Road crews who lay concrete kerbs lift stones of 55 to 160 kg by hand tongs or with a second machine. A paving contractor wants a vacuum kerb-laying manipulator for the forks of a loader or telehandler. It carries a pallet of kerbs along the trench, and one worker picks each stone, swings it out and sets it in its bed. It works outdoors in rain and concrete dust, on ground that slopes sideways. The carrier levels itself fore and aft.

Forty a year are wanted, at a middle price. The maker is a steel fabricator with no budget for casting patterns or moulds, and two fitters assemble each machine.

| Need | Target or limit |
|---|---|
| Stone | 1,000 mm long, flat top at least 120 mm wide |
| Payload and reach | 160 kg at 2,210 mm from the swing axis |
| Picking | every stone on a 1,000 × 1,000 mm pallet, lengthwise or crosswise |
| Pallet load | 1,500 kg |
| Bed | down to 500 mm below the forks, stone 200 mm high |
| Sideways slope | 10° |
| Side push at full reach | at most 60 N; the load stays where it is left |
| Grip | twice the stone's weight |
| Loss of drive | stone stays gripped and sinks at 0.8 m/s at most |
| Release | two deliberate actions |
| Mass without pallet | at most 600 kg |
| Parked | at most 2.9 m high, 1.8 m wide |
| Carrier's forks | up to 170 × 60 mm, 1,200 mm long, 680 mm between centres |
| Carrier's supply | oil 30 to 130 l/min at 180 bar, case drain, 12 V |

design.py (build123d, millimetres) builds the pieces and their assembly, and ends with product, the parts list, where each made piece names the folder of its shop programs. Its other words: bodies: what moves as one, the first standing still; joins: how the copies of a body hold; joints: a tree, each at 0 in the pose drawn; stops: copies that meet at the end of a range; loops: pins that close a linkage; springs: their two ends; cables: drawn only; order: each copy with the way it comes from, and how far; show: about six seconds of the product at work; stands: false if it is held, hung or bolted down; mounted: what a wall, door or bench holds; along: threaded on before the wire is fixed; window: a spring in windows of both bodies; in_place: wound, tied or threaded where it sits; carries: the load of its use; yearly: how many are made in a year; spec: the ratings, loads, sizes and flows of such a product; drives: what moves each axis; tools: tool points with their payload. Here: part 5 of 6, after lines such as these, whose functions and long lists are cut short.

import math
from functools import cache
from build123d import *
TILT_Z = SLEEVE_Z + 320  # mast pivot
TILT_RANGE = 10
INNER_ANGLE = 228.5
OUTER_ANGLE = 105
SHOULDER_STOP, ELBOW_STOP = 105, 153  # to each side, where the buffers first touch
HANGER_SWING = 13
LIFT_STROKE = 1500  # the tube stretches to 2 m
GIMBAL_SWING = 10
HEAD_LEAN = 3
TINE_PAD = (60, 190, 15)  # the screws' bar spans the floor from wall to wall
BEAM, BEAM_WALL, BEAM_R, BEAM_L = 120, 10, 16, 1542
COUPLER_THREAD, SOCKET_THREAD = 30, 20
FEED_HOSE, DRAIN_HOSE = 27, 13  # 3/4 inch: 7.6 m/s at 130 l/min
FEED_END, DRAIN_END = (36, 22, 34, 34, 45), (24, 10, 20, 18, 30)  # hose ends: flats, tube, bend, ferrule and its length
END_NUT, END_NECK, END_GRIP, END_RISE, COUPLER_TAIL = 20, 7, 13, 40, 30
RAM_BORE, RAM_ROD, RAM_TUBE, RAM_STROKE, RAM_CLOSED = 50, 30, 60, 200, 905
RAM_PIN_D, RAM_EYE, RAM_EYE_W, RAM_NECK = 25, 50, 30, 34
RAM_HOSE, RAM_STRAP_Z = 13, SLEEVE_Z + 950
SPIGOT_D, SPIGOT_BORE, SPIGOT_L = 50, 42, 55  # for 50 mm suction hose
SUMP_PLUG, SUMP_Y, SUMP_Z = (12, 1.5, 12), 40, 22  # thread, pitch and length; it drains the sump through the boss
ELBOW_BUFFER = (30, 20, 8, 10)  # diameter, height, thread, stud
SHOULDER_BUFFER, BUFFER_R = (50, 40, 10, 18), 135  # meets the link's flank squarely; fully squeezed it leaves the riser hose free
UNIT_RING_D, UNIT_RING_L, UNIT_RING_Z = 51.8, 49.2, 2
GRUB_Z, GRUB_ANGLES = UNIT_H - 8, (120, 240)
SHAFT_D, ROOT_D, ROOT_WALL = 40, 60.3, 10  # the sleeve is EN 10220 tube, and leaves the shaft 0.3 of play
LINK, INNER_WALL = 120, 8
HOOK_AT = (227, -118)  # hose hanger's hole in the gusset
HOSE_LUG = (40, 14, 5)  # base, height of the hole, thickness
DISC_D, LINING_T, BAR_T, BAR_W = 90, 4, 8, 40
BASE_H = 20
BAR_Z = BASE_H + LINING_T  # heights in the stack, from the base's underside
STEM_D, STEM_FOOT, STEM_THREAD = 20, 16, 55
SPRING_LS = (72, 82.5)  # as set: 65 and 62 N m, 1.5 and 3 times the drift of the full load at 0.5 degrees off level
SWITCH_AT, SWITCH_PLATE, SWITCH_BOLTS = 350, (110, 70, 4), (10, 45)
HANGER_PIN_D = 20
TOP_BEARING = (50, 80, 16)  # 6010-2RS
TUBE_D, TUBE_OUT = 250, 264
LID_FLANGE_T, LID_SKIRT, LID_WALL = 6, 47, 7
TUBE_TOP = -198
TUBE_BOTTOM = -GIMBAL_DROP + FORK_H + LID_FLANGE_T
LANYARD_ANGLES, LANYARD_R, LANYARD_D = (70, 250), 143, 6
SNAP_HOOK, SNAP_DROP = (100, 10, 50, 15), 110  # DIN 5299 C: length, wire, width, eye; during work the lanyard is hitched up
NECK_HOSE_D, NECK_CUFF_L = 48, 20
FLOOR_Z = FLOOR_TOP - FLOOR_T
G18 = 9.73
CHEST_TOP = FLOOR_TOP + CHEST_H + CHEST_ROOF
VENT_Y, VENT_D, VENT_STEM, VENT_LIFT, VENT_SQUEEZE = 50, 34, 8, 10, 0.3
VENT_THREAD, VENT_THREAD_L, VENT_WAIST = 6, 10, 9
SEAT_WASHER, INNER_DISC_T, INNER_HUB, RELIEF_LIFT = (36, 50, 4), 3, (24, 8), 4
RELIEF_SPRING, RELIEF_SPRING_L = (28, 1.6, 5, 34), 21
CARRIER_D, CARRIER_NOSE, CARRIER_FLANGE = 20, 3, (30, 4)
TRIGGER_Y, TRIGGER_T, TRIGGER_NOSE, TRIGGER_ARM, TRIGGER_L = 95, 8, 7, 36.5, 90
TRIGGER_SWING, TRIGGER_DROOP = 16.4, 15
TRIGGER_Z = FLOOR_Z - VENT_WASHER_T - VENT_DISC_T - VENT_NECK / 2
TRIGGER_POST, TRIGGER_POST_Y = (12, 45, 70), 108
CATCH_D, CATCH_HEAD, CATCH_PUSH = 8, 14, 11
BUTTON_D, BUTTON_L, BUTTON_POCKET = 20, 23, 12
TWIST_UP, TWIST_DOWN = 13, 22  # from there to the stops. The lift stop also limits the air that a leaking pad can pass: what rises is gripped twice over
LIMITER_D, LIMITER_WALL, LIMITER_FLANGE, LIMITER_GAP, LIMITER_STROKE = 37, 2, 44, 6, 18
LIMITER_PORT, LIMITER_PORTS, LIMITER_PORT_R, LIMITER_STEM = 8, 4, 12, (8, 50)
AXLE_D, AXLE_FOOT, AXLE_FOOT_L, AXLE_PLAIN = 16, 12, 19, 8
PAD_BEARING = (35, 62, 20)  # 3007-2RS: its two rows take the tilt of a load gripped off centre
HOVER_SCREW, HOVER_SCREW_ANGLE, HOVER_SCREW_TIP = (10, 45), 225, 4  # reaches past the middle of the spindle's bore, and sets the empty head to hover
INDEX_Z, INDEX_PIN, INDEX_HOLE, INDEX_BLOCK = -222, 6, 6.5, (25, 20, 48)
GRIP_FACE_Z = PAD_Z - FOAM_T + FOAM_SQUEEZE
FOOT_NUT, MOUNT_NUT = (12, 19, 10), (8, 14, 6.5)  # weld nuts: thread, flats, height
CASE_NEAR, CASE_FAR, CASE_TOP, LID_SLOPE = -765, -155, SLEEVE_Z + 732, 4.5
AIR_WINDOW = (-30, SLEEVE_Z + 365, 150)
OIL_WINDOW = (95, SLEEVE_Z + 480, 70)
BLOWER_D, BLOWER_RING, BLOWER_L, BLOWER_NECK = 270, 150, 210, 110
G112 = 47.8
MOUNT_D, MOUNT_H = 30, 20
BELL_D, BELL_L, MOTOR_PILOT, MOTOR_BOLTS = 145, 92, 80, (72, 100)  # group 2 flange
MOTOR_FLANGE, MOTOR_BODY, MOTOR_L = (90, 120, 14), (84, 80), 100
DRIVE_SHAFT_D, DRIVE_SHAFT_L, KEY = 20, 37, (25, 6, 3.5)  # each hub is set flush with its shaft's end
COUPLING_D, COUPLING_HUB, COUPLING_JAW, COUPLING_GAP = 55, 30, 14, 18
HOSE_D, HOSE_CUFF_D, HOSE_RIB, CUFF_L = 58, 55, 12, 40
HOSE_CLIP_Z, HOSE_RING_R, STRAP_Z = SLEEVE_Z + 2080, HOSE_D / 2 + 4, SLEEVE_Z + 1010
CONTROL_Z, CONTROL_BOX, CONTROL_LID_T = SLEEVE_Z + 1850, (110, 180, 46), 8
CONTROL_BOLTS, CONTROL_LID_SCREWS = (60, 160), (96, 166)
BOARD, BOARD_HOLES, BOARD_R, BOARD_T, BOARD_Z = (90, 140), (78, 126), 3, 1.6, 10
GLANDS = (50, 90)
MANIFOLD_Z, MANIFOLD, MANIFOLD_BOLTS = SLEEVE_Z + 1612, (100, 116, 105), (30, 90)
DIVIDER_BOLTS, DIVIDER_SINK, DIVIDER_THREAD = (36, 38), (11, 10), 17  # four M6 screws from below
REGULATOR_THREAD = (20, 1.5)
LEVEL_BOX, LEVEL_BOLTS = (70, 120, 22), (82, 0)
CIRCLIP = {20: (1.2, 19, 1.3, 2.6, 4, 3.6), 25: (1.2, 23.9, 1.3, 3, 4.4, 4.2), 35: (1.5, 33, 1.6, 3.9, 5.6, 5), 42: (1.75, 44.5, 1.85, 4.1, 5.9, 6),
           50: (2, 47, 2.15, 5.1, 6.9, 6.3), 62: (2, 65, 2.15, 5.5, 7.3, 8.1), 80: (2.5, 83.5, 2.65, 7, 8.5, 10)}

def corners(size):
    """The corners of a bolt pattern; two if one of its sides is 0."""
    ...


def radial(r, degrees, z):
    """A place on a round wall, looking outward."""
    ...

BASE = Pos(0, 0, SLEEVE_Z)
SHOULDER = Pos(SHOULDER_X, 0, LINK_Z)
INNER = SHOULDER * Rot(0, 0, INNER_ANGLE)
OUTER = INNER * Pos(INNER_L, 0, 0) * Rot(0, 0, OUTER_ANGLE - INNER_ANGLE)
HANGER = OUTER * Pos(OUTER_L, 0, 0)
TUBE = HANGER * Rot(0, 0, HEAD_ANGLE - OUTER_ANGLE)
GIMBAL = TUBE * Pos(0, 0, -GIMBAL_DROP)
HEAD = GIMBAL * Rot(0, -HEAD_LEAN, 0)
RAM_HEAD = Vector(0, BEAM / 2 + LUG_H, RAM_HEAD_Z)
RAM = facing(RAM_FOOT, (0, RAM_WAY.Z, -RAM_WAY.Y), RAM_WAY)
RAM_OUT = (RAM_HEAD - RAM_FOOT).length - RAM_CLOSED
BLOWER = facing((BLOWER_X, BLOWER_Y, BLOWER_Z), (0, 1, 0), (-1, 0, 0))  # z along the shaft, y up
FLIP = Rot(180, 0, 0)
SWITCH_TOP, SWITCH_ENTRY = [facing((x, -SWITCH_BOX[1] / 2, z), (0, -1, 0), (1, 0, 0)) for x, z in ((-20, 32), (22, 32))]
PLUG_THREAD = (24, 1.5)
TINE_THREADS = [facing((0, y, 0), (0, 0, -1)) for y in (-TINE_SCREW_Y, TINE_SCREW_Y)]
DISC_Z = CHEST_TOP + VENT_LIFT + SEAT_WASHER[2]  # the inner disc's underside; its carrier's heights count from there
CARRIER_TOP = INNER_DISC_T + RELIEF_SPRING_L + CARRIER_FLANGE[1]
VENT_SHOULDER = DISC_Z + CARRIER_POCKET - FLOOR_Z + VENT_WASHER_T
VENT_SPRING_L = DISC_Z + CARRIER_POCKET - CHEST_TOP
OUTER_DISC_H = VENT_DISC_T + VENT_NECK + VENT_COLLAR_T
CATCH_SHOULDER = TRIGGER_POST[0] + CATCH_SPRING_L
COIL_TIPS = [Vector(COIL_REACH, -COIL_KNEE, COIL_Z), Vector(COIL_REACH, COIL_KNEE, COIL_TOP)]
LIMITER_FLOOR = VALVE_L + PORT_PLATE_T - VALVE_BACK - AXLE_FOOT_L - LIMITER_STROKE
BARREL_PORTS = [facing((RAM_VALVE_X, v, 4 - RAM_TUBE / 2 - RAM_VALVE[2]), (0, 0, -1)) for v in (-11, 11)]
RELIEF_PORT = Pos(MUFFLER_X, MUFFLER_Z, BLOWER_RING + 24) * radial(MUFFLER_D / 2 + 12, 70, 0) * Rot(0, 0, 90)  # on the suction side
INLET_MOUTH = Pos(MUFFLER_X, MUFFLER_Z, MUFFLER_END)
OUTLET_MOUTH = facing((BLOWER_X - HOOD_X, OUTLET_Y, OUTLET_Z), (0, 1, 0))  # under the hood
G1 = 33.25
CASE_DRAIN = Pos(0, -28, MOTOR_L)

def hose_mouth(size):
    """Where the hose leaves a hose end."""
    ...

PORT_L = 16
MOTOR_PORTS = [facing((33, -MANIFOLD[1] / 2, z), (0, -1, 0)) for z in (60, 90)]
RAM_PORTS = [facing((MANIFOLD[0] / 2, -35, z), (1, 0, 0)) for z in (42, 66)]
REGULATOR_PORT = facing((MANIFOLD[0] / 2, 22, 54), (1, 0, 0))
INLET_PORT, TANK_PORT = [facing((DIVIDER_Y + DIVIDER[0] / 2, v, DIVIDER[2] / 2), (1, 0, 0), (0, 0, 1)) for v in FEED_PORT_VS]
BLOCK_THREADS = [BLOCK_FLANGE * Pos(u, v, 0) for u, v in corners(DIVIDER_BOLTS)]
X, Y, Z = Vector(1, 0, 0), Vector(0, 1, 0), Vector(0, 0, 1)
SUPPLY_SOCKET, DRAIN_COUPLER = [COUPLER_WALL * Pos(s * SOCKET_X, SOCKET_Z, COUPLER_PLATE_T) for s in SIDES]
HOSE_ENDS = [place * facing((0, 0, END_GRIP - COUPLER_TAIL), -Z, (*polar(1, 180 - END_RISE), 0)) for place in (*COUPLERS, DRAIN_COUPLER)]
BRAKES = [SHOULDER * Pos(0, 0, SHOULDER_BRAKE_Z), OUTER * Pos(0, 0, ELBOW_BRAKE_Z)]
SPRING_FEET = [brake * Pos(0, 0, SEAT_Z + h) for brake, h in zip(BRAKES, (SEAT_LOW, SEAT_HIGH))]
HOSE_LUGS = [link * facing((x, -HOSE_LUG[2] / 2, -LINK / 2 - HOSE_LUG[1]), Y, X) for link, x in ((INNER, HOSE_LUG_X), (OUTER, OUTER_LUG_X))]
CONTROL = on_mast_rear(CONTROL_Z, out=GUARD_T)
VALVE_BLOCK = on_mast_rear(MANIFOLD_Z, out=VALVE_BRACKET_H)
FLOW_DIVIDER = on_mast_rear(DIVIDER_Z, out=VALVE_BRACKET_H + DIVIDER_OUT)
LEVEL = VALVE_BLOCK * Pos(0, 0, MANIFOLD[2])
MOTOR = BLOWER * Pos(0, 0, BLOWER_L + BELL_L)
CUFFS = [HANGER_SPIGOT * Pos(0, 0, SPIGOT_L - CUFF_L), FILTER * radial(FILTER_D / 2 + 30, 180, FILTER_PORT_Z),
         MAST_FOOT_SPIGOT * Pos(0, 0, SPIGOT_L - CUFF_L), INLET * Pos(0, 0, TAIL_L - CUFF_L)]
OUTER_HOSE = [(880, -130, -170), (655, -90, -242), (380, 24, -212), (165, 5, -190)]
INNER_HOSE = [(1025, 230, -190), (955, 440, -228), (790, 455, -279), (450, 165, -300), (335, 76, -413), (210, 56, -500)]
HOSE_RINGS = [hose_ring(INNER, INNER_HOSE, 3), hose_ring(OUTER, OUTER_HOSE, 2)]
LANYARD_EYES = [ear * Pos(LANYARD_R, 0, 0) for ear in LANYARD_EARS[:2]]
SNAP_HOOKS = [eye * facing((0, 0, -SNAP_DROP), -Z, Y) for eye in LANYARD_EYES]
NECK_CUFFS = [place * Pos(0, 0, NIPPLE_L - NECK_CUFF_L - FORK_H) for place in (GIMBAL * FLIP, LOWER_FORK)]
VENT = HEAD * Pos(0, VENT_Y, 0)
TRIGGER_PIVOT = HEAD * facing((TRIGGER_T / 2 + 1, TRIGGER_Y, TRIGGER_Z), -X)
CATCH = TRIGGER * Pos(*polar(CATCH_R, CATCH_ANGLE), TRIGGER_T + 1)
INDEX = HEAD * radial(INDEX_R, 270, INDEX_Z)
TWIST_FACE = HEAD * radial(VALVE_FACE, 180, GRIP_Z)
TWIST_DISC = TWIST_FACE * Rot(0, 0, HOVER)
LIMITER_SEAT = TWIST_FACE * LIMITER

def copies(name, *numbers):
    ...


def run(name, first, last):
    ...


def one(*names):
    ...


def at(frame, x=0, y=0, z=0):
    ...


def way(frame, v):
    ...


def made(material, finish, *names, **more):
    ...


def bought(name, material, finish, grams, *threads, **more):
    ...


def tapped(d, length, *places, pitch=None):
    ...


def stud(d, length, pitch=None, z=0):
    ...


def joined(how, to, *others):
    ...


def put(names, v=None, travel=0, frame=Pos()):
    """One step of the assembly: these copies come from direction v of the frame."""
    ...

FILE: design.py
def each(names, places, travel):
    """A step for each copy: it comes along the z axis of its own place."""
    return [put(name, Z, travel, place) for name, place in zip(names, places)]


def group(name, *steps):
    return {"group": name, "steps": list(steps)}


def hinge(name, on, moves, frame, axis, span=None, **more):
    return {"name": name, "type": "hinge", "on": on, "moves": moves, "at": at(frame), "axis": way(frame, axis), **({"range": list(span)} if span else {}), **more}


def slide(name, on, moves, frame, axis, span, **more):
    return {**hinge(name, on, moves, frame, axis, span, **more), "type": "slide"}


def cable(d, finish, *stations):
    """Stations are (body, point) or (body, point, direction); a free station points from its neighbour before to its neighbour after."""
    points = [Vector(*s[1]) for s in stations]
    ways = [s[2] if len(s) > 2 else (points[k + 1] - points[k - 1]).normalized() for k, s in enumerate(stations)]
    return {"d": d, "finish": finish, "through": [[s[0], list(s[1]), [round(c, 4) for c in w]] for s, w in zip(stations, ways)]}


def leaves(body, place, z=0):
    return body, at(place, z=z), way(place, Z)


def enters(body, place, z=0):
    return body, at(place, z=z), way(place, -Z)


def via(body, frame, *points):
    return [(body, at(frame, *p)) for p in points]


def wire_loop(body, ring):
    """Once round the hose, from its top."""
    return [(body, at(ring * Rot(0, 0, a), 0, HOSE_RING_R, a / 90 - 2), way(ring * Rot(0, 0, a), -X)) for a in range(0, 361, 90)]


def lanyard(eye, body, hook):
    """Knotted above its ear, it hangs in a bight and over the ear again, and is spliced round its hook. It is 420 long: let down, the hook just takes the bottom lid's ear."""
    bight = (((0, 0, 8), -Z), ((6, -56, -76), -Z), ((3, -39, -94), Y), ((0, -21, -76), Z), ((0, -21, -3), Z), ((0, 0, 16), Y), ((0, 21, -3), -Z))
    r = (SNAP_HOOK[1] + LANYARD_D) / 2
    splice = (((0, 0, -4 * r), Z), ((0, -r, LANYARD_D / 2 - r), Z), ((0, 0, LANYARD_D / 2), Y), ((0, r, LANYARD_D / 2 - r), -Z), ((0, 1, -4 * r), -Z))
    return cable(LANYARD_D, "#303032 fabric", *[(on, at(frame, *point), way(frame, to)) for on, frame, path in (("tube top", eye, bight), (body, hook, splice)) for point, to in path])


def from_board(gland):
    """From a terminal of the board, out through the gland above it."""
    place = CONTROL * Pos(*corners(GLANDS)[gland], 0)
    return leaves("mast", place, BOARD_Z + BOARD_T + 9), leaves("mast", place, CONTROL_BOX[2] + CONTROL_LID_T + 25)


RUBBER = "black rubber"
S355, S235, STAINLESS, ALUMINIUM = "structural steel S355", "mild steel S235", "stainless steel 304", "aluminium 6061-T6"
YELLOW, BLACK, ZINC, HOSE, TUBE_CLOTH = "#f7b50a paint", "black paint", "zinc steel", "#6f93b5 plastic", "#47474a fabric"
SHOULDER_DRAWN, ELBOW_DRAWN = INNER_ANGLE - 180, OUTER_ANGLE - INNER_ANGLE
SHOULDER_RANGE = (-SHOULDER_STOP - SHOULDER_DRAWN, SHOULDER_STOP - SHOULDER_DRAWN)
ELBOW_RANGE = (-ELBOW_STOP - ELBOW_DRAWN, ELBOW_STOP - ELBOW_DRAWN)
PAYLOAD_KG, VACUUM_BAR = 160, -0.45
OVER_TRENCH = {"shoulder": 30, "elbow": 75}  # the jib is swung clear of the pallet before the load is let down
HOOK_BODIES = ("far hook", "near hook")
UNIT_NAME = "oval flanged ball bearing unit UCFL208, black, for a 40 shaft, its two dowel places drilled 6"
RAM_NAME = "hydraulic cylinder 50/30 x 200, 905 closed, spherical eyes for 25 mm pins, 180 bar, with twin load-holding valve"
BLOWER_NAME = "bare-shaft two-stage side-channel blower with cooling fan, 4 kW, 165 m3/h, 45 kPa, 4000 rpm"
MOTOR_NAME = "hydraulic gear motor group 2, 6 cm3, 4000 rpm, with case drain and overrun check valve"
FILTER_NAME = "vacuum air filter, 50 mm ports, with cartridge, lid, dust plug and band"
BOX_NAME = "polycarbonate box 110 x 180 x 54, IP66"
STATION_NAME = "control station IP65 with emergency stop 1 NC 10 A and selector switch"
DIVIDER_NAME = "three-way flow regulator 130 l/min, flange-mounted, with star knob"
TUBE_NAME = "vacuum lift tube actuator, 250 bore, 2 m, wire-reinforced cloth with cover"
COUPLING_NAME = "jaw coupling size 24, bores 20 with keyways, 35 N m"
INDEX_NAME = "index plunger M12x1.5, pin 6, travel 6, stainless, with rest position"
SHOULDER_SCREW = bought("shoulder screw 10 x 10, M8, ISO 7379, 12.9", "alloy steel", "blackened steel", 21, stud(8, 10.2, z=-2.8))
PAD_BEARING_NAME = "double-row angular contact ball bearing 3007-2RS, 35 x 62 x 20"
G_PITCH, G18_PITCH = 2.309, 0.907


def circlip(d, grams, inside=False):
    t, groove, width = CIRCLIP[d][:3]
    return bought(f"{'bore circlip DIN 472' if inside else 'shaft circlip DIN 471'} {d} x {t}, groove {groove} x {width}", "spring steel", "blackened steel", grams, flexible=True)


def band(name, grams, finish="stainless steel"):
    return bought(name, "stainless steel", finish, grams)


product = {
    "name": "Vacuum kerb layer",
    "yearly": 40,
    "pieces": {
        **made(S355, YELLOW, "Crossbeam", "Tube cap", "Pivot plate", "Pivot cheek", "Cylinder lug", "Coupler plate", "Heel lug", "Saddle plate", "Foot plate",
               "Shank stop", "Pallet stop", "Pallet spacer", "Lock lug", "Buffer arm", "Root plate", "Mast tube", "Mast boss", "Inner tube", "Shoulder shaft", "Shaft sleeve", "Elbow shaft", "Shaft collar", "Gusset", "Nose cap",
               "Root cap", "Hose lug", "Clevis plate", "Clevis post", "Outer tube", "Tip cap", "Gimbal fork", "Gimbal ring", "Tray stand"),
        **made(S235, YELLOW, "Tine sleeve", "Tine floor", "Head channel", "Bearing shelf", "Valve bracket", "Mast spigot", "Pin holder", "Trigger guard",
               "Box guard", "Head shell", "Head floor", "Valve chest", "Chest roof", "Trigger post", "Gauge socket", "Grip stub", "Valve body", "Pad spindle", "Index block",
               "Pad boss", "Pad beam", "Pad cap", "Pad plate"),
        **made(S355, YELLOW, "Tine pad", threads=tapped(16, TINE_PAD[2], *TINE_THREADS)),
        **made(ALUMINIUM, YELLOW, "Head cap"),
        **made(S235, BLACK, "Tray", "Shroud", "Rear panel"),
        **made(S355, ZINC, "Torque bar", "Keeper plate", "Pressure plate", "Swivel spindle", "Pad hub", "Lanyard ear"),
        **made(S235, ZINC, "Stirrup", "Handle plate", "Handle bow", "Switch plate", "Trigger", "Hose spigot", "Shoulder spring seat", "Elbow spring seat", "Spring cap"),
        **made("steel C45", ZINC, "Fork pin", "Cylinder pin", "Hanger pin", "Tilt pin"),
        "Lock pin": {"folder": "fork_pin", "material": "steel C45", "finish": ZINC},
        **made("steel C45", ZINC, "Shoulder stem", "Elbow stem", threads=[stud(STEM_FOOT, BASE_H - 4, z=-4)]),
        **made(STAINLESS, "stainless steel", "Brake base", threads=tapped(STEM_FOOT, BASE_H, Pos(0, 0, BASE_H))),
        **made(STAINLESS, "stainless steel", "Brake riser", "Shoulder anchor", "Elbow anchor", "Enclosure lid", "Hood band", "Hood cheek", "Twist sleeve", "Twist disc"),
        **made(STAINLESS, "stainless steel", "Release spindle", threads=[stud(VENT_THREAD, VENT_THREAD_L - 2, z=z) for z in (-2, VENT_SHOULDER + VENT_THREAD_L)]),
        **made(STAINLESS, "stainless steel", "Catch pin", threads=[stud(VENT_THREAD, VENT_THREAD_L - 2, z=CATCH_SHOULDER + VENT_THREAD_L)]),
        **made("brass C360", "brass", "Catch button", threads=tapped(VENT_THREAD, BUTTON_L - BUTTON_POCKET, Pos(0, 0, BUTTON_L))),
        **made("brass C360", "brass", "Limiter cup", "Inner disc"),
        **made("steel C45", "nickel", "Grip axle", threads=[stud(AXLE_FOOT, AXLE_FOOT_L - AXLE_PLAIN, z=-AXLE_PLAIN)]),
        **made("brass C360", "brass", "Disc carrier", threads=tapped(VENT_THREAD, VENT_THREAD_L, Pos(0, 0, CARRIER_TOP))),
        **made("brass C360", "brass", "Outer disc", threads=tapped(VENT_THREAD, OUTER_DISC_H, Pos())),
        **made(ALUMINIUM, "dark grey paint", "Port plate"),  # hard-anodised and coated with PTFE
        **made(ALUMINIUM, "aluminium", "Top lid", "Bottom lid", "Bell housing", "Data plate", "Valve cover"),
        **made("phosphor bronze", "bronze", "Tilt bush"),
        **made("spring steel", ZINC, "Shoulder spring", "Elbow spring"),
        **made(STAINLESS, "stainless steel", "Release spring", "Relief spring", "Catch spring", "Limiter spring"),
        **made("stainless spring steel 301", "stainless steel", "Twist spring"),
        **made("rubber NBR", RUBBER, "Head gasket", "Pad gasket", "Valve washer", "Seat washer"),
        **made("foam", "#d9481f rubber", "Pad seal"),
        **made("FR4", "green", "Control board"),
        **{name: {"bought": size} for name, size in {
            "Clamp bolt": "ISO4017 M16x180", "Clamp nut": "ISO7040 M16", "Tine screw": "ISO4017 M16x60", "Tine nut": "ISO4035 M16", "Spacer screw": "ISO4017 M12x55", "Spacer washer": "ISO7089 M12", "Keeper bolt": "ISO4017 M10x20", "Band bolt": "ISO4017 M6x12", "Box screw": "ISO4762 M5x16",
            "Board screw": "ISO4762 M3x8", "Lid screw": "ISO4762 M4x20", "Cable gland": "GLAND M16", "Block screw": "ISO4762 M6x50", "Divider screw": "ISO4762 M6x100",
            "Inclinometer screw": "ISO4762 M5x12", "Case screw": "ISO4762 M6x12", "Grub screw": "ISO4026 M8x6", "Bearing bolt": "ISO4017 M14x45", "Bearing washer": "ISO7089 M14",
            "Bearing nut": "ISO7040 M14", "Handle bolt": "ISO4017 M8x20", "Switch screw": "ISO4762 M5x12", "Brake nut": "ISO7040 M20",
            "Clevis bolt": "ISO4017 M14x55", "Axle nut": "ISO4035 M12", "Fork screw": "ISO4762 M6x16", "Ear screw": "ISO4762 M6x16", "Divider seal": "ORING 12x2",
            "Tie screw": "ISO4762 M6x130", "Port screw": "ISO4762 M4x45", "Twist stop": "ISO2338 6x20", "Spring anchor": "ISO2338 6x20",
            "Spring peg": "ISO2338 6x18", "Stop peg": "ISO2338 6x18", "Gimbal stop": "ISO2338 6x16", "Pin handle": "ISO2338 6x50",
            "Hub grub screw": "ISO4026 M8x6", "Switch gland": "GLAND M16", "Post gland": "GLAND M16", "End screw": "ISO4762 M8x16",
            "Hub bolt": "ISO4762 M8x25", "Foot bolt": "ISO4017 M12x170", "Blower bolt": "ISO4017 M8x16",
            "Motor screw": "ISO4762 M8x120", "Panel bolt": "ISO4017 M6x12"}.items()},
        "Clinch nut": {"bought": "CLINCH M6", "material": "hardened stainless steel", "finish": "stainless steel"},  # the kind made for stainless sheet, to 90 HRB
        "Spring clip": bought("R-clip, spring cotter of 4 mm wire for a 20 mm pin", "spring steel", ZINC, 13, flexible=True),
        "Oil coupler": bought("bulkhead oil coupler ISO 7241-A, 3/4 inch, M30x2", "steel", ZINC, 380, stud(COUPLER_THREAD, COUPLER_TAIL, 2)),
        "Coupler nut": bought("bulkhead nut M30x2", "steel", ZINC, 50, *tapped(COUPLER_THREAD, 9, Pos(0, 0, 9), pitch=2)),
        "Drain coupler": bought("bulkhead oil coupler ISO 7241-A, 3/8 inch, M20x1.5", "steel", ZINC, 130, stud(SOCKET_THREAD, COUPLER_TAIL, 1.5)),
        "Drain nut": bought("bulkhead nut M20x1.5", "steel", ZINC, 18, *tapped(SOCKET_THREAD, 7, Pos(0, 0, 7), pitch=1.5)),
        "Feed hose end": bought("90 degree swivel end M30x2 of the 3/4 inch oil hose", "steel", ZINC, 290, *tapped(COUPLER_THREAD, END_GRIP, FLIP, pitch=2)),
        "Drain hose end": bought("90 degree swivel end M20x1.5 of the 1/4 inch drain hose", "steel", ZINC, 90, *tapped(SOCKET_THREAD, END_GRIP, FLIP, pitch=1.5)),
        **{name: bought(f"hexagon weld nut DIN 929 M{d}", "steel", BLACK, grams, *tapped(d, height, Pos(0, 0, height)))
           for name, (d, _, height), grams in (("Foot nut", FOOT_NUT, 14), ("Mount nut", MOUNT_NUT, 5))},
        "Supply socket": bought("panel plug 12 V 15 A, 2 poles, keyed, IP67, M20x1.5", "PA6", "black plastic", 35, stud(SOCKET_THREAD, COUPLER_TAIL, 1.5)),
        "Socket nut": bought("lock nut M20x1.5", "brass", "nickel", 9, *tapped(SOCKET_THREAD, 6, Pos(0, 0, 6), pitch=1.5)),
        "Grease nipple": bought("straight cone grease nipple M10x1, zinc-plated", "steel", ZINC, 6, stud(10, 5.5, 1)),
        "Cylinder barrel": bought(RAM_NAME, "steel", BLACK, 9500),
        "Cylinder rod": bought(RAM_NAME, "steel", "chrome", 2700),
        "Cylinder shim": bought("shim ring DIN 988 25 x 35 x 1.5", "steel", "steel", 5.5),
        "Cylinder circlip": circlip(RAM_PIN_D, 2),
        "Valve circlip": circlip(SPIGOT_BORE, 5, inside=True),
        "Hanger circlip": circlip(HANGER_PIN_D, 1.3),
        "Carrier circlip": circlip(CARRIER_D, 1.3),
        "Swivel shaft circlip": circlip(TOP_BEARING[0], 10),
        "Swivel bore circlip": circlip(TOP_BEARING[1], 22, inside=True),
        "Pad shaft circlip": circlip(PAD_BEARING[0], 4),
        "Pad bore circlip": circlip(PAD_BEARING[1], 11, inside=True),
        "Welding elbow": bought("welding elbow 90 degrees, 48.3 x 2.6, EN 10253", S235, YELLOW, 260),
        "Duct plug": bought("screw plug M24x1.5 with seal", "steel", "blackened steel", 150, stud(PLUG_THREAD[0], 12, PLUG_THREAD[1])),
        "Sump plug": bought("screw plug DIN910 M12x1.5 with seal", "steel", ZINC, 22, stud(SUMP_PLUG[0], SUMP_PLUG[2], SUMP_PLUG[1])),
        "Shoulder buffer": bought("polyurethane crane buffer 50 x 40, 100 J, stud M10 x 18", "TPU", "#e8b419 rubber", 130, stud(*SHOULDER_BUFFER[2:])),
        "Elbow buffer": bought("rubber buffer 30 x 20, stud M8 x 10", "rubber", RUBBER, 28, stud(*ELBOW_BUFFER[2:])),
        "Locating pin": bought("slotted spring pin ISO 8752 6 x 30", "spring steel", "blackened steel", 4),
        "Drive stud": bought("round-head grooved drive stud ISO 8746 3 x 8", "steel", ZINC, 0.7),
        "Filter housing": bought(FILTER_NAME, "PA6-GF30", "#2b2b2d plastic", 900),
        "Filter cartridge": bought(FILTER_NAME, "paper", "white", 450),
        "Filter lid": bought(FILTER_NAME, "PA6-GF30", "#2b2b2d plastic", 400),
        "Dust plug": bought(FILTER_NAME, "brass", "brass", 25),
        "Filter band": bought(FILTER_NAME, "steel", ZINC, 400),
        "Riser hose": bought("ribbed suction hose, 50 mm bore", "TPU", HOSE, 520, flexible=True),
        "Hose cuff": bought("cuff of the ribbed suction hose, 50 mm bore", "TPU", HOSE, 20),
        "Hose clip": bought("pipe clip 58, rubber-lined, with M8 stud", "steel", ZINC, 160, stud(8, BEAM_WALL)),
        "Hose clamp": band("worm-drive hose clamp 50-70 x 12", 28),
        "Neck clamp": band("worm-drive hose clamp 32-50 x 9", 18),
        "Top band": band("worm-drive band clamp 250-270 x 14", 90),
        "Bottom band": band("wide band clamp 250-270 x 55", 300, "#c9c4c4 paint"),
        "Lift tube": bought(TUBE_NAME, "fabric", TUBE_CLOTH, 3600),
        "Lift tube cuff": bought(TUBE_NAME, "fabric", TUBE_CLOTH, 400),
        "Neck cuff": bought("cuff of the corrugated vacuum hose, 40 mm bore", "rubber EPDM", RUBBER, 12),
        "Control box": bought(BOX_NAME, "PC", "#c8cac8 plastic", 180, *tapped(3, 7, *[Pos(u, v, BOARD_Z) for u, v in corners(BOARD_HOLES)]),
                              *tapped(4, 14, *[Pos(u, v, CONTROL_BOX[2]) for u, v in corners(CONTROL_LID_SCREWS)])),
        "Control lid": bought("lid with gasket for polycarbonate box 110 x 180, IP66", "PC", "#c8cac8 plastic", 110, *tapped(16, CONTROL_LID_T, *[Pos(u, v, CONTROL_LID_T) for u, v in corners(GLANDS)], pitch=1.5)),
        "Valve block": bought("solenoid valve block 40 l/min, three coils 12 V 26 W, with relief valve", "aluminium", "#2a2a2c paint", 4800, *tapped(5, 14, *[Pos(u, v, MANIFOLD[2]) for u, v in corners(LEVEL_BOLTS)]),
                              *tapped(REGULATOR_THREAD[0], 26, REGULATOR_PORT, pitch=REGULATOR_THREAD[1]), *tapped(6, DIVIDER_THREAD, *BLOCK_THREADS)),
        "Tilt regulator": bought("pressure-compensated priority flow regulator cartridge M20x1.5, 2.2 l/min", "steel", ZINC, 130, stud(REGULATOR_THREAD[0], 22, REGULATOR_THREAD[1])),
        "Flow divider": bought(DIVIDER_NAME, "cast iron", ZINC, 2100),
        "Divider knob": bought(DIVIDER_NAME, "PA6", "black plastic", 25),
        "Inclinometer": bought("inclinometer 5 V, 0.5 to 4.5 V out, IP67", "aluminium", "#b9c9c2 paint", 320),
        "Document case": bought("document case for the handbook", "PP", "#333335 plastic", 380),
        "Grommet": bought("rubber grommet for a 16 mm hole, 4 mm wall", "rubber", RUBBER, 2),
        "Window grommet": bought("open rubber grommet for a 70 mm hole, 2 mm wall", "rubber", RUBBER, 10),
        "Box seal": bought("bonded seal M5, 5.7 x 10 x 1", "steel", ZINC, 0.4),
        "Tie seal": bought("bonded seal M6, 6.7 x 11 x 1", "steel", ZINC, 0.5),
        "Hub bolt seal": bought("bonded seal M8, 8.7 x 14 x 1", "steel", ZINC, 0.7),
        "Bearing shim": bought("shim ring DIN 988 40 x 50 x 1", "steel", "steel", 5.5),
        "Bearing housing": bought(UNIT_NAME, "cast iron", BLACK, 1320),
        "Bearing insert": bought(UNIT_NAME, "bearing steel", "blackened steel", 280, *tapped(8, (UNIT_RING_D - SHAFT_D) / 2, *[radial(UNIT_RING_D / 2, a, GRUB_Z) for a in GRUB_ANGLES])),
        "Handle grip": bought("rubber grip 25 x 125, 32 outside", "rubber", RUBBER, 50),
        "Fixed grip": bought("rubber grip 25 x 105", "rubber", RUBBER, 100),
        "Twist grip": bought("open rubber grip 25 x 125", "rubber", RUBBER, 120),
        "Switch box": bought(STATION_NAME, "PC", "#c8cac8 plastic", 190, *tapped(5, 8, *[Pos(u, v, 8) for u, v in corners((SWITCH_BOLTS[1], 0))]), *tapped(16, 3, SWITCH_ENTRY, pitch=1.5)),
        "Stop button": bought(STATION_NAME, "PA6", "red plastic", 50),
        "Turbine switch": bought(STATION_NAME, "PA6", "black plastic", 30),
        "Brake lining": bought("friction lining 90 x 60 x 4, friction 0.4", "phenolic laminate", "#5a3a34 plastic", 26),
        "Swivel inner ring": bought("ball bearing 6010-2RS, 50 x 80 x 16", "bearing steel", "steel", 90),
        "Swivel outer ring": bought("ball bearing 6010-2RS, 50 x 80 x 16", "bearing steel", "steel", 170),
        "Pad inner ring": bought(PAD_BEARING_NAME, "bearing steel", "steel", 75),
        "Pad outer ring": bought(PAD_BEARING_NAME, "bearing steel", "steel", 150),
        "Swivel seal": bought("rotary shaft seal 60 x 80 x 8, type A, nbr", "rubber NBR", RUBBER, 26),
        "Hub seal": bought("rotary shaft seal 45 x 62 x 8, type A, nbr", "rubber NBR", RUBBER, 17),
        "Gimbal screw": SHOULDER_SCREW,
        "Trigger screw": SHOULDER_SCREW,
        "Limiter screw": bought("shoulder screw 8 x 50, M6, ISO 7379, stainless", "stainless steel", "stainless steel", 26, stud(6, 8.4, z=-2.6)),
        "Vacuum gauge": bought("vacuum gauge 40 mm, -1 to 0 bar, rear stem G1/8", "brass", "black plastic", 55, stud(G18, 8, G18_PITCH)),
        "Hover screw": bought("set screw ISO 4026 M10x45, stainless, with a nylon patch that locks and seals it", "stainless steel", "stainless steel", 24, stud(*HOVER_SCREW)),
        "Strainer": bought("strainer cylinder 86 x 20, perforated steel lined with 0.3 mm mesh", "stainless steel", "blackened steel", 18),
        "Cover spacer": bought("aluminium round spacer M4 x 20, plain, outside 8", "aluminium", "aluminium", 2),
        "Cover washer": bought("large or penny washer ISO7093 M4, 12 x 1, zinc steel", "steel", ZINC, 0.8),
        "Snap hook": bought("snap hook DIN 5299 C 100 x 10, zinc steel, 300 kg", "mild steel", ZINC, 130),
        "End washer": bought("large or penny washer ISO7093 M8, 24 x 2, zinc steel", "steel", ZINC, 6),
        "Index body": bought(INDEX_NAME, "stainless steel", "stainless steel", 20, stud(12, INDEX_BLOCK[1], 1.5)),
        "Index plunger": bought(INDEX_NAME, "stainless steel", "black plastic", 15),
        "Rubber mount": bought("rubber buffer mount 30 x 20 M8, stud 20 mm and tapped hole", "rubber", RUBBER, 42, stud(8, 20), *tapped(8, 10, Pos(0, 0, MOUNT_H))),
        "Blower housing": bought(BLOWER_NAME, "aluminium", "aluminium", 20000, *tapped(8, 16, *[Pos(x, y, BLOWER_L) for x, y in corners(MOTOR_BOLTS)]),
                                 *tapped(G112, 20, INLET_MOUTH, OUTLET_MOUTH, pitch=G_PITCH), *tapped(G1, 20, RELIEF_PORT, pitch=G_PITCH)),
        "Impeller": bought(BLOWER_NAME, "aluminium", "aluminium", 4500),
        "Relief valve": bought("vacuum relief valve G1, 45 kPa", "brass", "brass", 520, stud(G1, 16, G_PITCH)),
        "Non-return valve": bought("non-return valve cartridge 42 x 38 with O-ring, opens at 1 kPa", "acetal (POM)", "white plastic", 35),
        "Hose tail": bought("hose tail G1 1/2 for 50 mm hose", "aluminium", "aluminium", 160, stud(G112, 16, G_PITCH)),
        "Silencer": bought("exhaust silencer G1 1/2", "steel", ZINC, 900, stud(G112, 16, G_PITCH)),
        "Key": bought("parallel key DIN6885 A 6 x 6 x 25, steel C45", "steel", "steel", 7),
        "Coupling hub": bought("hub of a " + COUPLING_NAME, "aluminium", "aluminium", 180, *tapped(8, (COUPLING_D - DRIVE_SHAFT_D) / 2, radial(COUPLING_D / 2, 270, COUPLING_HUB / 2))),
        "Coupling spider": bought("spider of a " + COUPLING_NAME, "TPU", "red plastic", 15),
        "Gear motor": bought(MOTOR_NAME, "aluminium", BLACK, 2900),
        "Motor shaft": bought(MOTOR_NAME, "steel", "steel", 400),
        "Pallet": bought("wooden pallet 1000 x 1000", "pine", "pine", 12000, prop=True),
        "Road kerb": bought("concrete kerb 1000 x 150 x 250", "concrete", "#b9b9b6 paint", 82000, prop=True),
        "Edging kerb": bought("concrete kerb 1000 x 120 x 200, battered", "concrete", "#c6c6c2 paint", 54000, prop=True),
        "Lifted kerb": bought("concrete kerb 1000 x 120 x 200", "concrete", "#b9b9b6 paint", 56000, prop=True),
    },
    "bodies": {
        "base": one("Crossbeam"),
        "barrel": one("Cylinder barrel"),
        "rod": one("Cylinder rod"),
        "mast": [*one("Mast tube", "Mast boss", "Head channel", "Bearing shelf", "Brake riser", "Duct plug", "Sump plug", "Filter housing", "Filter cartridge", "Filter lid", "Dust plug", "Filter band",
                      "Riser hose", "Hose clip", "Box guard", "Control box", "Control board", "Control lid", "Valve bracket", "Valve block", "Tilt regulator", "Flow divider", "Divider knob", "Inclinometer",
                      "Document case", "Brake base", "Shoulder stem", "Pressure plate", "Shoulder spring seat", "Shoulder spring", "Spring cap", "Brake nut", "Shoulder anchor"),
                 "Cylinder pin-2", "Cylinder shim-2", "Cylinder circlip-2", *copies("Hose cuff", 2, 3), *copies("Hose clamp", 2, 3, 5, 6),
                 *[c for name in ("Tilt bush", "Welding elbow", "Mast spigot", "Buffer arm", "Shoulder buffer", "Pin holder", "Lock pin", "Band bolt", "Divider seal", "Inclinometer screw", "Case screw", "Bearing housing", "Brake lining")
                   for c in run(name, 1, 2)],
                 *[c for name in ("Cylinder lug", "Pin handle", "Spring clip") for c in run(name, 3, 4)],
                 *[c for name in ("Box seal", "Box screw", "Board screw", "Lid screw", "Cable gland", "Block screw", "Divider screw", "Locating pin", "Bearing bolt", "Bearing washer", "Bearing nut") for c in run(name, 1, 4)]],
        "inner link": [*one("Inner tube", "Shoulder shaft", "Shaft sleeve", "Elbow shaft", "Gusset", "Nose cap", "Hose lug", "Data plate"),
                       *[c for name in ("Root plate", "Root cap", "Lock lug", "Shaft collar", "Grommet") for c in run(name, 1, 2)],
                       *[c for name in ("Drive stud", "Bearing shim", "Bearing insert") for c in run(name, 1, 4)], *run("Grub screw", 1, 8)],
        "torque bar": one("Torque bar"),
        "outer link": [*one("Clevis post", "Post gland", "Outer tube", "Tip cap", "Handle plate", "Handle bow", "Switch plate", "Switch box", "Stop button", "Turbine switch", "Switch gland", "Elbow stem", "Elbow spring seat",
                            "Elbow spring", "Elbow anchor", "Hanger pin", "Hanger circlip"),
                       *[c for name in ("Clevis plate", "Elbow buffer", "Handle grip", "Switch screw") for c in run(name, 1, 2)], *run("Handle bolt", 1, 4),
                       *[c for name in ("Bearing housing", "Brake lining") for c in run(name, 3, 4)], *run("Clevis bolt", 1, 4),
                       *[c for name in ("Locating pin", "Bearing washer", "Bearing nut") for c in run(name, 5, 8)],
                       *[f"{name}-2" for name in ("Brake base", "Pressure plate", "Spring cap", "Brake nut", "Hose lug")], "Grommet-3"],
        "hanger": [*run("Stirrup", 1, 2), *one("Swivel spindle", "Swivel inner ring", "Swivel shaft circlip", "Hose spigot", "Non-return valve", "Valve circlip", "Hose cuff", "Hose clamp")],
        "tube top": [*one("Top lid", "Swivel outer ring", "Swivel bore circlip", "Swivel seal", "Lift tube", "Top band"), *run("Lanyard ear", 1, 2), *run("Ear screw", 1, 4)],
        **{body: [hook] for body, hook in zip(HOOK_BODIES, run("Snap hook", 1, 2))},
        "tube foot": [*one("Bottom lid", "Lift tube cuff", "Bottom band", "Gimbal fork", "Neck cuff", "Neck clamp"), *run("Fork screw", 1, 4), *run("Lanyard ear", 3, 4), *run("Ear screw", 5, 8)],
        "ring": [*one("Gimbal ring"), *run("Gimbal screw", 1, 4), *run("Gimbal stop", 1, 4)],
        "head": [*one("Head cap", "Head gasket", "Head shell", "Head floor", "Valve chest", "Chest roof", "Release spring", "Trigger post", "Trigger guard", "Trigger screw", "Catch spring", "Gauge socket", "Vacuum gauge",
                      "Grip stub", "Fixed grip", "Valve body", "Port plate", "Strainer", "Valve cover", "Spring anchor", "Twist spring", "Grip axle", "Axle nut", "Limiter screw", "Limiter spring", "End washer", "End screw",
                      "Pad spindle", "Hover screw", "Pad inner ring", "Pad shaft circlip", "Index block", "Index body"),
                 "Gimbal fork-2", "Neck cuff-2", "Neck clamp-2", *run("Fork screw", 5, 8), *run("Tie seal", 1, 4), *run("Tie screw", 1, 4), *run("Twist stop", 1, 2),
                 *[c for name in ("Cover spacer", "Cover washer", "Port screw") for c in run(name, 1, 3)]],
        "twist grip": one("Twist sleeve", "Twist disc", "Spring peg", "Stop peg", "Twist grip"),
        "limiter": one("Limiter cup"),
        "catch": one("Catch pin", "Catch button"),
        "trigger": one("Trigger"),
        "release valve": one("Release spindle", "Outer disc", "Valve washer", "Disc carrier", "Carrier circlip", "Relief spring"),
        "inner disc": one("Inner disc", "Seat washer"),
        "index pin": one("Index plunger"),
        "pad": [*one("Pad hub", "Pad outer ring", "Pad bore circlip", "Hub seal", "Pad gasket", "Pad boss", "Pad beam", "Pad plate", "Pad seal", "Lifted kerb"), *run("Pad cap", 1, 2),
                *run("Hub bolt seal", 1, 4), *run("Hub bolt", 1, 4)],
        "rotor": [*one("Impeller", "Coupling spider", "Motor shaft"), *run("Key", 1, 2), *run("Coupling hub", 1, 2), *run("Hub grub screw", 1, 2)],
    },
    "joins": [
        # MAG fillet welds; TIG on the head, the handles and the stainless pieces, with 309L where these meet mild steel. Mast, head and pad are welded airtight.
        # Every screw without a lock nut gets threadlocker, and so do the brake stems and the valve's discs; only the pallet spacers' screws are left free to undo. The port plate is bedded in liquid gasket.
        # The clamp bolts are drawn to 65 N m and the foot bolts to 30, which the plates bear; the tine screws to 40.
        *joined("weld", "Crossbeam-1", *run("Tube cap", 1, 2), "Pivot plate-1", *run("Cylinder lug", 1, 2), "Coupler plate-1"),
        *joined("weld", "Pivot plate-1", *run("Pivot cheek", 1, 2)),
        *[join for k in (1, 2) for join in joined("weld", f"Tine sleeve-{k}", *[f"{name}-{k}" for name in ("Tine floor", "Saddle plate", "Shank stop", "Pallet stop")], *run("Heel lug", 2 * k - 1, 2 * k))],
        *[[f"Tine pad-{k}", f"Tine floor-{k}", "weld"] for k in (1, 2)],
        *joined("weld", "Mast tube-1", "Mast boss-1", *run("Cylinder lug", 3, 4), "Head channel-1", "Bearing shelf-1", "Valve bracket-1", "Welding elbow-2", *run("Buffer arm", 1, 2), *run("Pin holder", 1, 2)),
        *joined("weld", "Head channel-1", "Brake riser-1", "Shoulder anchor-1", "Welding elbow-1"),
        *[[f"Mast spigot-{k}", f"Welding elbow-{k}", "weld"] for k in (1, 2)], ["Brake base-1", "Brake riser-1", "weld"],
        *joined("weld", "Inner tube-1", "Shaft sleeve-1", "Elbow shaft-1", "Gusset-1", *run("Root plate", 1, 2), *run("Root cap", 1, 2), "Nose cap-1", "Hose lug-1", *run("Lock lug", 1, 2)),
        *joined("weld", "Shaft sleeve-1", "Shoulder shaft-1", "Gusset-1", *run("Root plate", 1, 2), *run("Root cap", 1, 2)), ["Gusset-1", "Root plate-1", "weld"],
        *joined("weld", "Clevis post-1", *run("Clevis plate", 1, 2), "Outer tube-1"),
        *joined("weld", "Outer tube-1", "Tip cap-1", "Hose lug-2"), *joined("weld", "Clevis plate-2", "Brake base-2", "Elbow anchor-1"),
        *joined("weld", "Handle bow-1", "Handle plate-1", "Switch plate-1"),
        *joined("weld", "Swivel spindle-1", *run("Stirrup", 1, 2), "Hose spigot-1"),
        *joined("weld", "Head floor-1", "Head shell-1", "Valve chest-1", "Pad spindle-1", "Trigger post-1", "Trigger guard-1", "Index block-1"), ["Trigger guard-1", "Trigger post-1", "weld"],
        *joined("weld", "Head shell-1", "Gauge socket-1", "Grip stub-1", "Valve body-1"), ["Chest roof-1", "Valve chest-1", "weld"],
        *joined("weld", "Pad beam-1", "Pad boss-1", *run("Pad cap", 1, 2), "Pad plate-1"),

        *joined("weld", "Tray-1", *run("Tray stand", 1, 2), *run("Mount nut", 1, 4)), *joined("weld", "Foot plate-2", "Tray stand-1", *run("Foot nut", 1, 4)), ["Twist disc-1", "Twist sleeve-1", "weld"],
        *joined("weld", "Hood band-1", *run("Hood cheek", 1, 2)), *joined("weld", "Enclosure lid-1", *run("Hood cheek", 1, 2)),
        *joined("press", "Mast boss-1", *run("Tilt bush", 1, 2)),
        *[[f"{name}-{k + 1}", pin, how] for name, how in (("Pin handle", "press"), ("Spring clip", "clamp")) for k, pin in enumerate(run("Fork pin", 1, 2) + run("Lock pin", 1, 2))],
        *[[pin, piece, "press"] for k, plate in enumerate(("Bearing shelf-1", "Head channel-1", *run("Clevis plate", 1, 2)))
          for pin in run("Locating pin", 2 * k + 1, 2 * k + 2) for piece in (plate, f"Bearing housing-{k + 1}")],
        *joined("press", "Inner tube-1", *run("Drive stud", 1, 4)), *joined("press", "Twist disc-1", "Spring peg-1", "Stop peg-1"),
        *joined("press", "Enclosure lid-1", *run("Clinch nut", 1, 6)), *joined("press", "Tray-1", *run("Clinch nut", 7, 9)),
        *joined("press", "Top lid-1", "Swivel outer ring-1", "Swivel seal-1"), ["Swivel inner ring-1", "Swivel spindle-1", "press"],
        *joined("press", "Pad hub-1", "Pad outer ring-1", "Hub seal-1"), ["Pad inner ring-1", "Pad spindle-1", "press"],
        *joined("press", "Gimbal ring-1", *run("Gimbal stop", 1, 4)), *joined("press", "Valve cover-1", "Spring anchor-1", *run("Twist stop", 1, 2)),
        ["Key-1", "Impeller-1", "press"], ["Key-2", "Motor shaft-1", "press"],
        *joined("press", "Handle bow-1", *run("Handle grip", 1, 2)), ["Fixed grip-1", "Grip stub-1", "press"], ["Twist grip-1", "Twist sleeve-1", "press"],
        ["Brake lining-1", "Brake base-1", "glue"], ["Brake lining-2", "Pressure plate-1", "glue"], ["Brake lining-3", "Brake base-2", "glue"], ["Brake lining-4", "Pressure plate-2", "glue"],
        ["Valve washer-1", "Outer disc-1", "glue"], ["Seat washer-1", "Inner disc-1", "glue"], ["Pad seal-1", "Pad plate-1", "glue"],
        *[[f"Hose cuff-{k + 1}", tail, "press"] for k, tail in enumerate(("Hose spigot-1", "Filter housing-1", "Mast spigot-2", "Hose tail-1"))],
        *[[f"Hose clamp-{k}", f"Hose cuff-{k}", "clamp"] for k in range(1, 5)],
        *joined("clamp", "Riser hose-1", *run("Hose clamp", 5, 6), "Hose clip-1"),
        ["Lift tube-1", "Top lid-1", "press"], ["Top band-1", "Lift tube-1", "clamp"], ["Lift tube cuff-1", "Bottom lid-1", "press"], ["Bottom band-1", "Lift tube cuff-1", "clamp"],
        ["Neck cuff-1", "Bottom lid-1", "press"], ["Neck cuff-2", "Head cap-1", "press"], *[[f"Neck clamp-{k}", f"Neck cuff-{k}", "clamp"] for k in (1, 2)],
        *joined("rests", "Pin holder-1", *run("Pin handle", 3, 4)),
        *joined("rests", "Pallet-1", *run("Road kerb", 1, 4)), *joined("rests", "Pallet-1", *run("Tine sleeve", 1, 2)),
        *[[top, under, "rests"] for top in run("Edging kerb", 1, 2) for under in run("Road kerb", 1, 4)],
    ],
    "joints": [
        hinge("tilt", "base", "mast", Pos(0, 0, TILT_Z), X, (-TILT_RANGE, TILT_RANGE)),
        hinge("barrel", "base", "barrel", RAM, Y, (-7, 7)),
        slide("ram", "barrel", "rod", RAM, X, (-round(RAM_OUT, 1), RAM_STROKE - round(RAM_OUT, 1))),
        hinge("shoulder", "mast", "inner link", SHOULDER, Z, SHOULDER_RANGE, holds_by=["Brake lining-2", "Torque bar-1"]),
        hinge("elbow", "inner link", "outer link", OUTER, Z, ELBOW_RANGE, holds_by=["Brake lining-4", "Torque bar-1"]),
        hinge("brake arm", "mast", "torque bar", BRAKES[0], Z, SHOULDER_RANGE, holds_by=["Brake lining-2", "Torque bar-1"]),
        hinge("hanger", "outer link", "hanger", HANGER, Y, (-HANGER_SWING, HANGER_SWING), holds_by="hand"),
        hinge("swivel", "hanger", "tube top", TUBE, Z),
        *[hinge(f"{body} swing", "tube top", body, hook * Pos(0, 0, LANYARD_D / 2), Y, slack=True) for body, hook in zip(HOOK_BODIES, SNAP_HOOKS)],
        {**hinge("lift", "tube top", "tube foot", TUBE * Pos(0, 0, TUBE_TOP - LID_SKIRT), -Z, (0, LIFT_STROKE), after=OVER_TRENCH), "type": "cord"},
        hinge("roll", "tube foot", "ring", GIMBAL, X, (-GIMBAL_SWING, GIMBAL_SWING), holds_by="hand"),
        hinge("pitch", "ring", "head", GIMBAL, Y, (HEAD_LEAN - GIMBAL_SWING, HEAD_LEAN + GIMBAL_SWING), holds_by="hand"),
        hinge("pad turn", "head", "pad", HEAD, Z, after={"index": INDEX_PIN}),
        slide("index", "head", "index pin", INDEX, Z, (0, INDEX_PIN)),
        hinge("twist", "head", "twist grip", TWIST_FACE, Z, (-TWIST_UP, TWIST_DOWN)),
        slide("limiter", "head", "limiter", LIMITER_SEAT, -Z, (0, LIMITER_STROKE), holds_by="load"),
        slide("catch", "head", "catch", CATCH, -Z, (0, CATCH_PUSH)),
        hinge("trigger", "head", "trigger", TRIGGER_PIVOT, -Z, (0, TRIGGER_SWING), holds_by="hand", after={"catch": CATCH_PUSH}),
        slide("release", "head", "release valve", VENT * Pos(0, 0, FLOOR_Z), -Z, (0, VENT_LIFT + VENT_SQUEEZE), after={"catch": CATCH_PUSH}),
        slide("relief", "release valve", "inner disc", VENT * Pos(0, 0, DISC_Z), Z, (0, RELIEF_LIFT), holds_by="load"),
        hinge("turbine", "base", "rotor", BLOWER, Z),
    ],
    "loops": [
        {"between": ["rod", "mast"], "at": list(RAM_HEAD), "axis": [1, 0, 0]},
        {"between": ["torque bar", "outer link"], "type": "slot", "at": at(BRAKES[1], z=BAR_Z + BAR_T / 2), "axis": [0, 0, 1], "along": way(INNER, X)},
        {"between": ["release valve", "trigger"], "type": "slot", "at": at(HEAD, 0, TRIGGER_Y - TRIGGER_ARM, TRIGGER_Z), "axis": way(HEAD, X), "along": way(HEAD, Y)},
    ],
    "stops": [
        *[{"joint": "shoulder", "at": end, "between": ["Inner tube-1", buffer]} for end, buffer in zip(SHOULDER_RANGE, copies("Shoulder buffer", 2, 1))],
        *[{"joint": "elbow", "at": end, "between": ["Inner tube-1", buffer]} for end, buffer in zip(ELBOW_RANGE, copies("Elbow buffer", 1, 2))],
        *[{"joint": "twist", "at": end, "between": ["Stop peg-1", stop]} for end, stop in zip((-TWIST_UP, TWIST_DOWN), run("Twist stop", 1, 2))],
        *[{"joint": "relief", "at": end, "between": ["Inner disc-1", piece]} for end, piece in ((0, "Carrier circlip-1"), (RELIEF_LIFT, "Disc carrier-1"))],
        *[{"joint": "limiter", "at": end, "between": ["Limiter cup-1", piece]} for end, piece in ((0, "Grip axle-1"), (LIMITER_STROKE, "Valve body-1"))],
        *[{"joint": "catch", "at": end, "between": [piece, "Trigger post-1"]} for end, piece in ((0, "Catch pin-1"), (CATCH_PUSH, "Catch button-1"))],
    ],
    "springs": [
        {"copy": "Release spring-1", "from": ["head", at(VENT, z=CHEST_TOP)], "to": ["release valve", at(VENT, z=CHEST_TOP + VENT_SPRING_L)]},
        {"copy": "Relief spring-1", "from": ["inner disc", at(VENT, z=DISC_Z + INNER_DISC_T)], "to": ["release valve", at(VENT, z=DISC_Z + INNER_DISC_T + RELIEF_SPRING_L)]},
        {"copy": "Catch spring-1", "from": ["head", at(CATCH, z=TRIGGER_POST[0])], "to": ["catch", at(CATCH, z=CATCH_SHOULDER)]},
        {"copy": "Twist spring-1", "from": ["head", at(TWIST_DISC, *COIL_TIPS[0])], "to": ["twist grip", at(TWIST_DISC, *COIL_TIPS[1])], "window": True},
        {"copy": "Limiter spring-1", "from": ["head", at(LIMITER_SEAT, z=-LIMITER_STEM[1])], "to": ["limiter", at(LIMITER_SEAT, z=-LIMITER_FLOOR)]},
        *[{"copy": name, "from": [body, at(foot)], "to": [body, at(foot, z=length)]} for name, body, foot, length in zip(one("Shoulder spring", "Elbow spring"), ("mast", "outer link"), SPRING_FEET, SPRING_LS)],
    ],
    "drives": [
        {"joint": "ram", "by": ["Cylinder barrel-1", "Cylinder rod-1"], "rated": 22600, "peak": 22600, "speed": 19, "brake": True},  # 180 bar on the rod side
        {"joint": "lift", "by": ["Lift tube-1", "Lift tube cuff-1"], "rated": 2060, "peak": 2200, "speed": 660},  # 42 and 45 kPa on the 250 bore; that speed with a 56 kg kerb and the ports shut, 360 to 460 with the grip set to the stone
        {"joint": "turbine", "by": ["Gear motor-1", "Motor shaft-1"], "rated": 10.5, "peak": 15, "speed": 24000},  # 6 cm3 at 125 and 180 bar
    ],
    "tools": [{"on": "Pad plate-1", "at": at(HEAD, z=GRIP_FACE_Z), "payload_kg": PAYLOAD_KG}],
    # Oil, 30 to 130 l/min at 180 bar from the carrier: coupler, flow divider, valve block, and from there to the motor (26 l/min) and, by the tilt regulator, to the cylinder (2.2 l/min).
    #   The block's return joins the surplus in the divider and goes back by the second coupler. The motor's case drains to the carrier's tank by the third.
    # Air: pad, head, lift tube, non-return valve, jib hose, filter, mast, blower; all of it passes the filter. If the blower stops or a hose bursts, that valve shuts,
    #   the load stays gripped, and it sinks only as fast as the twist grip lets air in.
    # 12 V rail: from the carrier by the supply socket and a 2 x 1.5 mm2 cable to J1 of the board, fused at 10 A; 6.6 A with all coils on.
    #   Stop button and turbine switch: J2, by the 4-core jib cable. The button lies in the coils' supply, so it cuts motor and cylinder.
    #   Coils for turbine, tilt left and tilt right, 2.2 A each: low-side switches Q1 to Q3, J3, by the 4-core valve cable.
    # 5 V rail: regulator U1, 30 mA. It feeds the controller U2 and, by J4 and its 3-core cable, the inclinometer.
    "cables": [
        cable(TUBE_D - 1, TUBE_CLOTH, ("tube top", at(TUBE, z=TUBE_TOP - LID_SKIRT), -Z), ("tube foot", at(TUBE, z=TUBE_BOTTOM + LID_SKIRT), -Z)),
        # suction hoses, and the wire links that carry the long one
        cable(NECK_HOSE_D, RUBBER, leaves("tube foot", NECK_CUFFS[0], NECK_CUFF_L), enters("head", NECK_CUFFS[1], NECK_CUFF_L)),
        cable(HOSE_D, HOSE, leaves("hanger", CUFFS[0], CUFF_L), *via("outer link", OUTER, *OUTER_HOSE), *via("inner link", INNER, *INNER_HOSE), enters("mast", CUFFS[1], CUFF_L)),
        # 580 long, it hangs in a bend and slides in the enclosure's window as the mast tilts
        cable(HOSE_D, HOSE, leaves("mast", CUFFS[2], CUFF_L), *via("base", BASE, (-103, -48, 425)), ("base", (AIR_WINDOW[0] - 22, CASE_FAR, AIR_WINDOW[1] - 12)),
              *via("base", BASE, (-35, -300, 326)), enters("base", CUFFS[3], CUFF_L)),
        *[lanyard(*parts) for parts in zip(LANYARD_EYES, HOOK_BODIES, SNAP_HOOKS)],
        cable(4, ZINC, ("inner link", at(INNER, ROOT_D / 2 + HOOK_AT[0], 0, HOOK_AT[1] - LINK / 2), way(INNER, Y)), *via("inner link", INNER, (278, 28, -190)),
              ("inner link", at(HOSE_RINGS[0], 0, HOSE_RING_R), way(HOSE_RINGS[0], -Y))),
        *[cable(4, ZINC, *wire_loop(body, ring)) for body, ring in zip(("inner link", "outer link"), HOSE_RINGS)],
        cable(4, ZINC, leaves("outer link", HOSE_LUGS[1], HOSE_LUG[2] / 2), ("outer link", at(HOSE_RINGS[1], 0, HOSE_RING_R), way(HOSE_RINGS[1], -Y))),
        # oil hoses: pressure, return, drain, motor, cylinder
        cable(FEED_HOSE, RUBBER, leaves("base", HOSE_ENDS[0] * hose_mouth(FEED_END)), *via("base", BASE, (-25, 285, 468)),
              *via("mast", BASE, (50, 120, 680), (64, 92, 880), (72, 116, 1130)), ("mast", at(BASE, 110, 154, 1359), Z), enters("mast", FLOW_DIVIDER * INLET_PORT, PORT_L)),
        cable(FEED_HOSE, RUBBER, leaves("base", HOSE_ENDS[1] * hose_mouth(FEED_END)), *via("base", BASE, (-25, 330, 483)),
              *via("mast", BASE, (50, 158, 700), (64, 126, 890), (72, 152, 1130)), ("mast", at(BASE, 110, 190, 1359), Z), enters("mast", FLOW_DIVIDER * TANK_PORT, PORT_L)),
        cable(DRAIN_HOSE, RUBBER, leaves("base", HOSE_ENDS[2] * hose_mouth(DRAIN_END)), *via("base", BASE, (35, 380, 450), (80, 170, 470), (100, 0, 465)),
              ("base", (OIL_WINDOW[0], CASE_FAR, OIL_WINDOW[1] - 18), -Y), enters("base", MOTOR * CASE_DRAIN, PORT_L)),
        *[cable(18, RUBBER, leaves("mast", VALVE_BLOCK * port, PORT_L), leaves("mast", VALVE_BLOCK * port, 85), *via("mast", BASE, (high, y + 4, 1290), (low, y, 1080), (low, y, 760)),
                ("base", (OIL_WINDOW[0] + v, CASE_FAR, OIL_WINDOW[1]), -Y), enters("base", MOTOR * Pos(-u, 0, MOTOR_L + 20)))
          for port, high, low, y, v, u in zip(MOTOR_PORTS, (94, 118), (72, 80), (25, 45), (-11, 11), (-20, 20))],
        # below their strap the cylinder's hoses hang in a loop of 540; at full tilt its ends are 365 apart
        *[cable(RAM_HOSE, RUBBER, leaves("mast", VALVE_BLOCK * port, PORT_L), *via("mast", BASE, (95 + k, 140 + k, 1575), (0, 165 + k, 1500), (-45 - k, 140 + k, 1340), (-46 - k, 80, 1130)),
                ("mast", (-22 - k, (BEAM + RAM_HOSE) / 2, RAM_STRAP_Z), -Z), ("mast", at(BASE, -22 - k, 80, 840), -Z),
                ("base", at(BASE, -12 - k, 160, 620), Y), enters("barrel", RAM * valve))
          for port, valve, k in zip(RAM_PORTS, BARREL_PORTS, (0, 16))],
        # the straps that hold the cylinder's and the motor's hoses to the mast
        cable(4, ZINC, ("mast", (-10, BEAM / 2, RAM_STRAP_Z), Y), *via("mast", Pos(), (-18, 75, RAM_STRAP_Z), (-42, 75, RAM_STRAP_Z)), ("mast", (-50, BEAM / 2 - 1, RAM_STRAP_Z), -Y)),
        cable(4, ZINC, ("mast", (BEAM / 2, 8, STRAP_Z), X), *via("mast", Pos(), (80, 15, STRAP_Z), (92, 44, STRAP_Z), (78, 58, STRAP_Z)), ("mast", (BEAM / 2 - 4, 54, STRAP_Z), -X)),
        # 12 V supply, valve cable, inclinometer cable, jib cable
        cable(8, RUBBER, *from_board(1), ("mast", at(BASE, 174, -42, 1866), Vector(0, -1, -2).normalized()), *via("mast", BASE, (150, -118, 1700), (105, -120, 1560), (86, -88, 1466), (80, -40, 1450), (78, 12, 1448), (68, 58, 1380), (60, 68, 1100), (56, 71, 900), (30, 86, 640)),
              *via("base", BASE, (24, 250, 500), (8, 400, 405), (-6, 492, 338)), leaves("base", SUPPLY_SOCKET, -COUPLER_TAIL)),
        cable(8, RUBBER, *from_board(0), ("mast", at(BASE, 172, -25, 1775), -Z), ("mast", at(VALVE_BLOCK, -25, MANIFOLD[1] / 2, 62), -Z)),
        cable(6, RUBBER, *from_board(2), ("mast", at(BASE, 170, 27, 1777), -Z), ("mast", at(LEVEL, 22, LEVEL_BOX[1] / 2, LEVEL_BOX[2] / 2), -Z)),
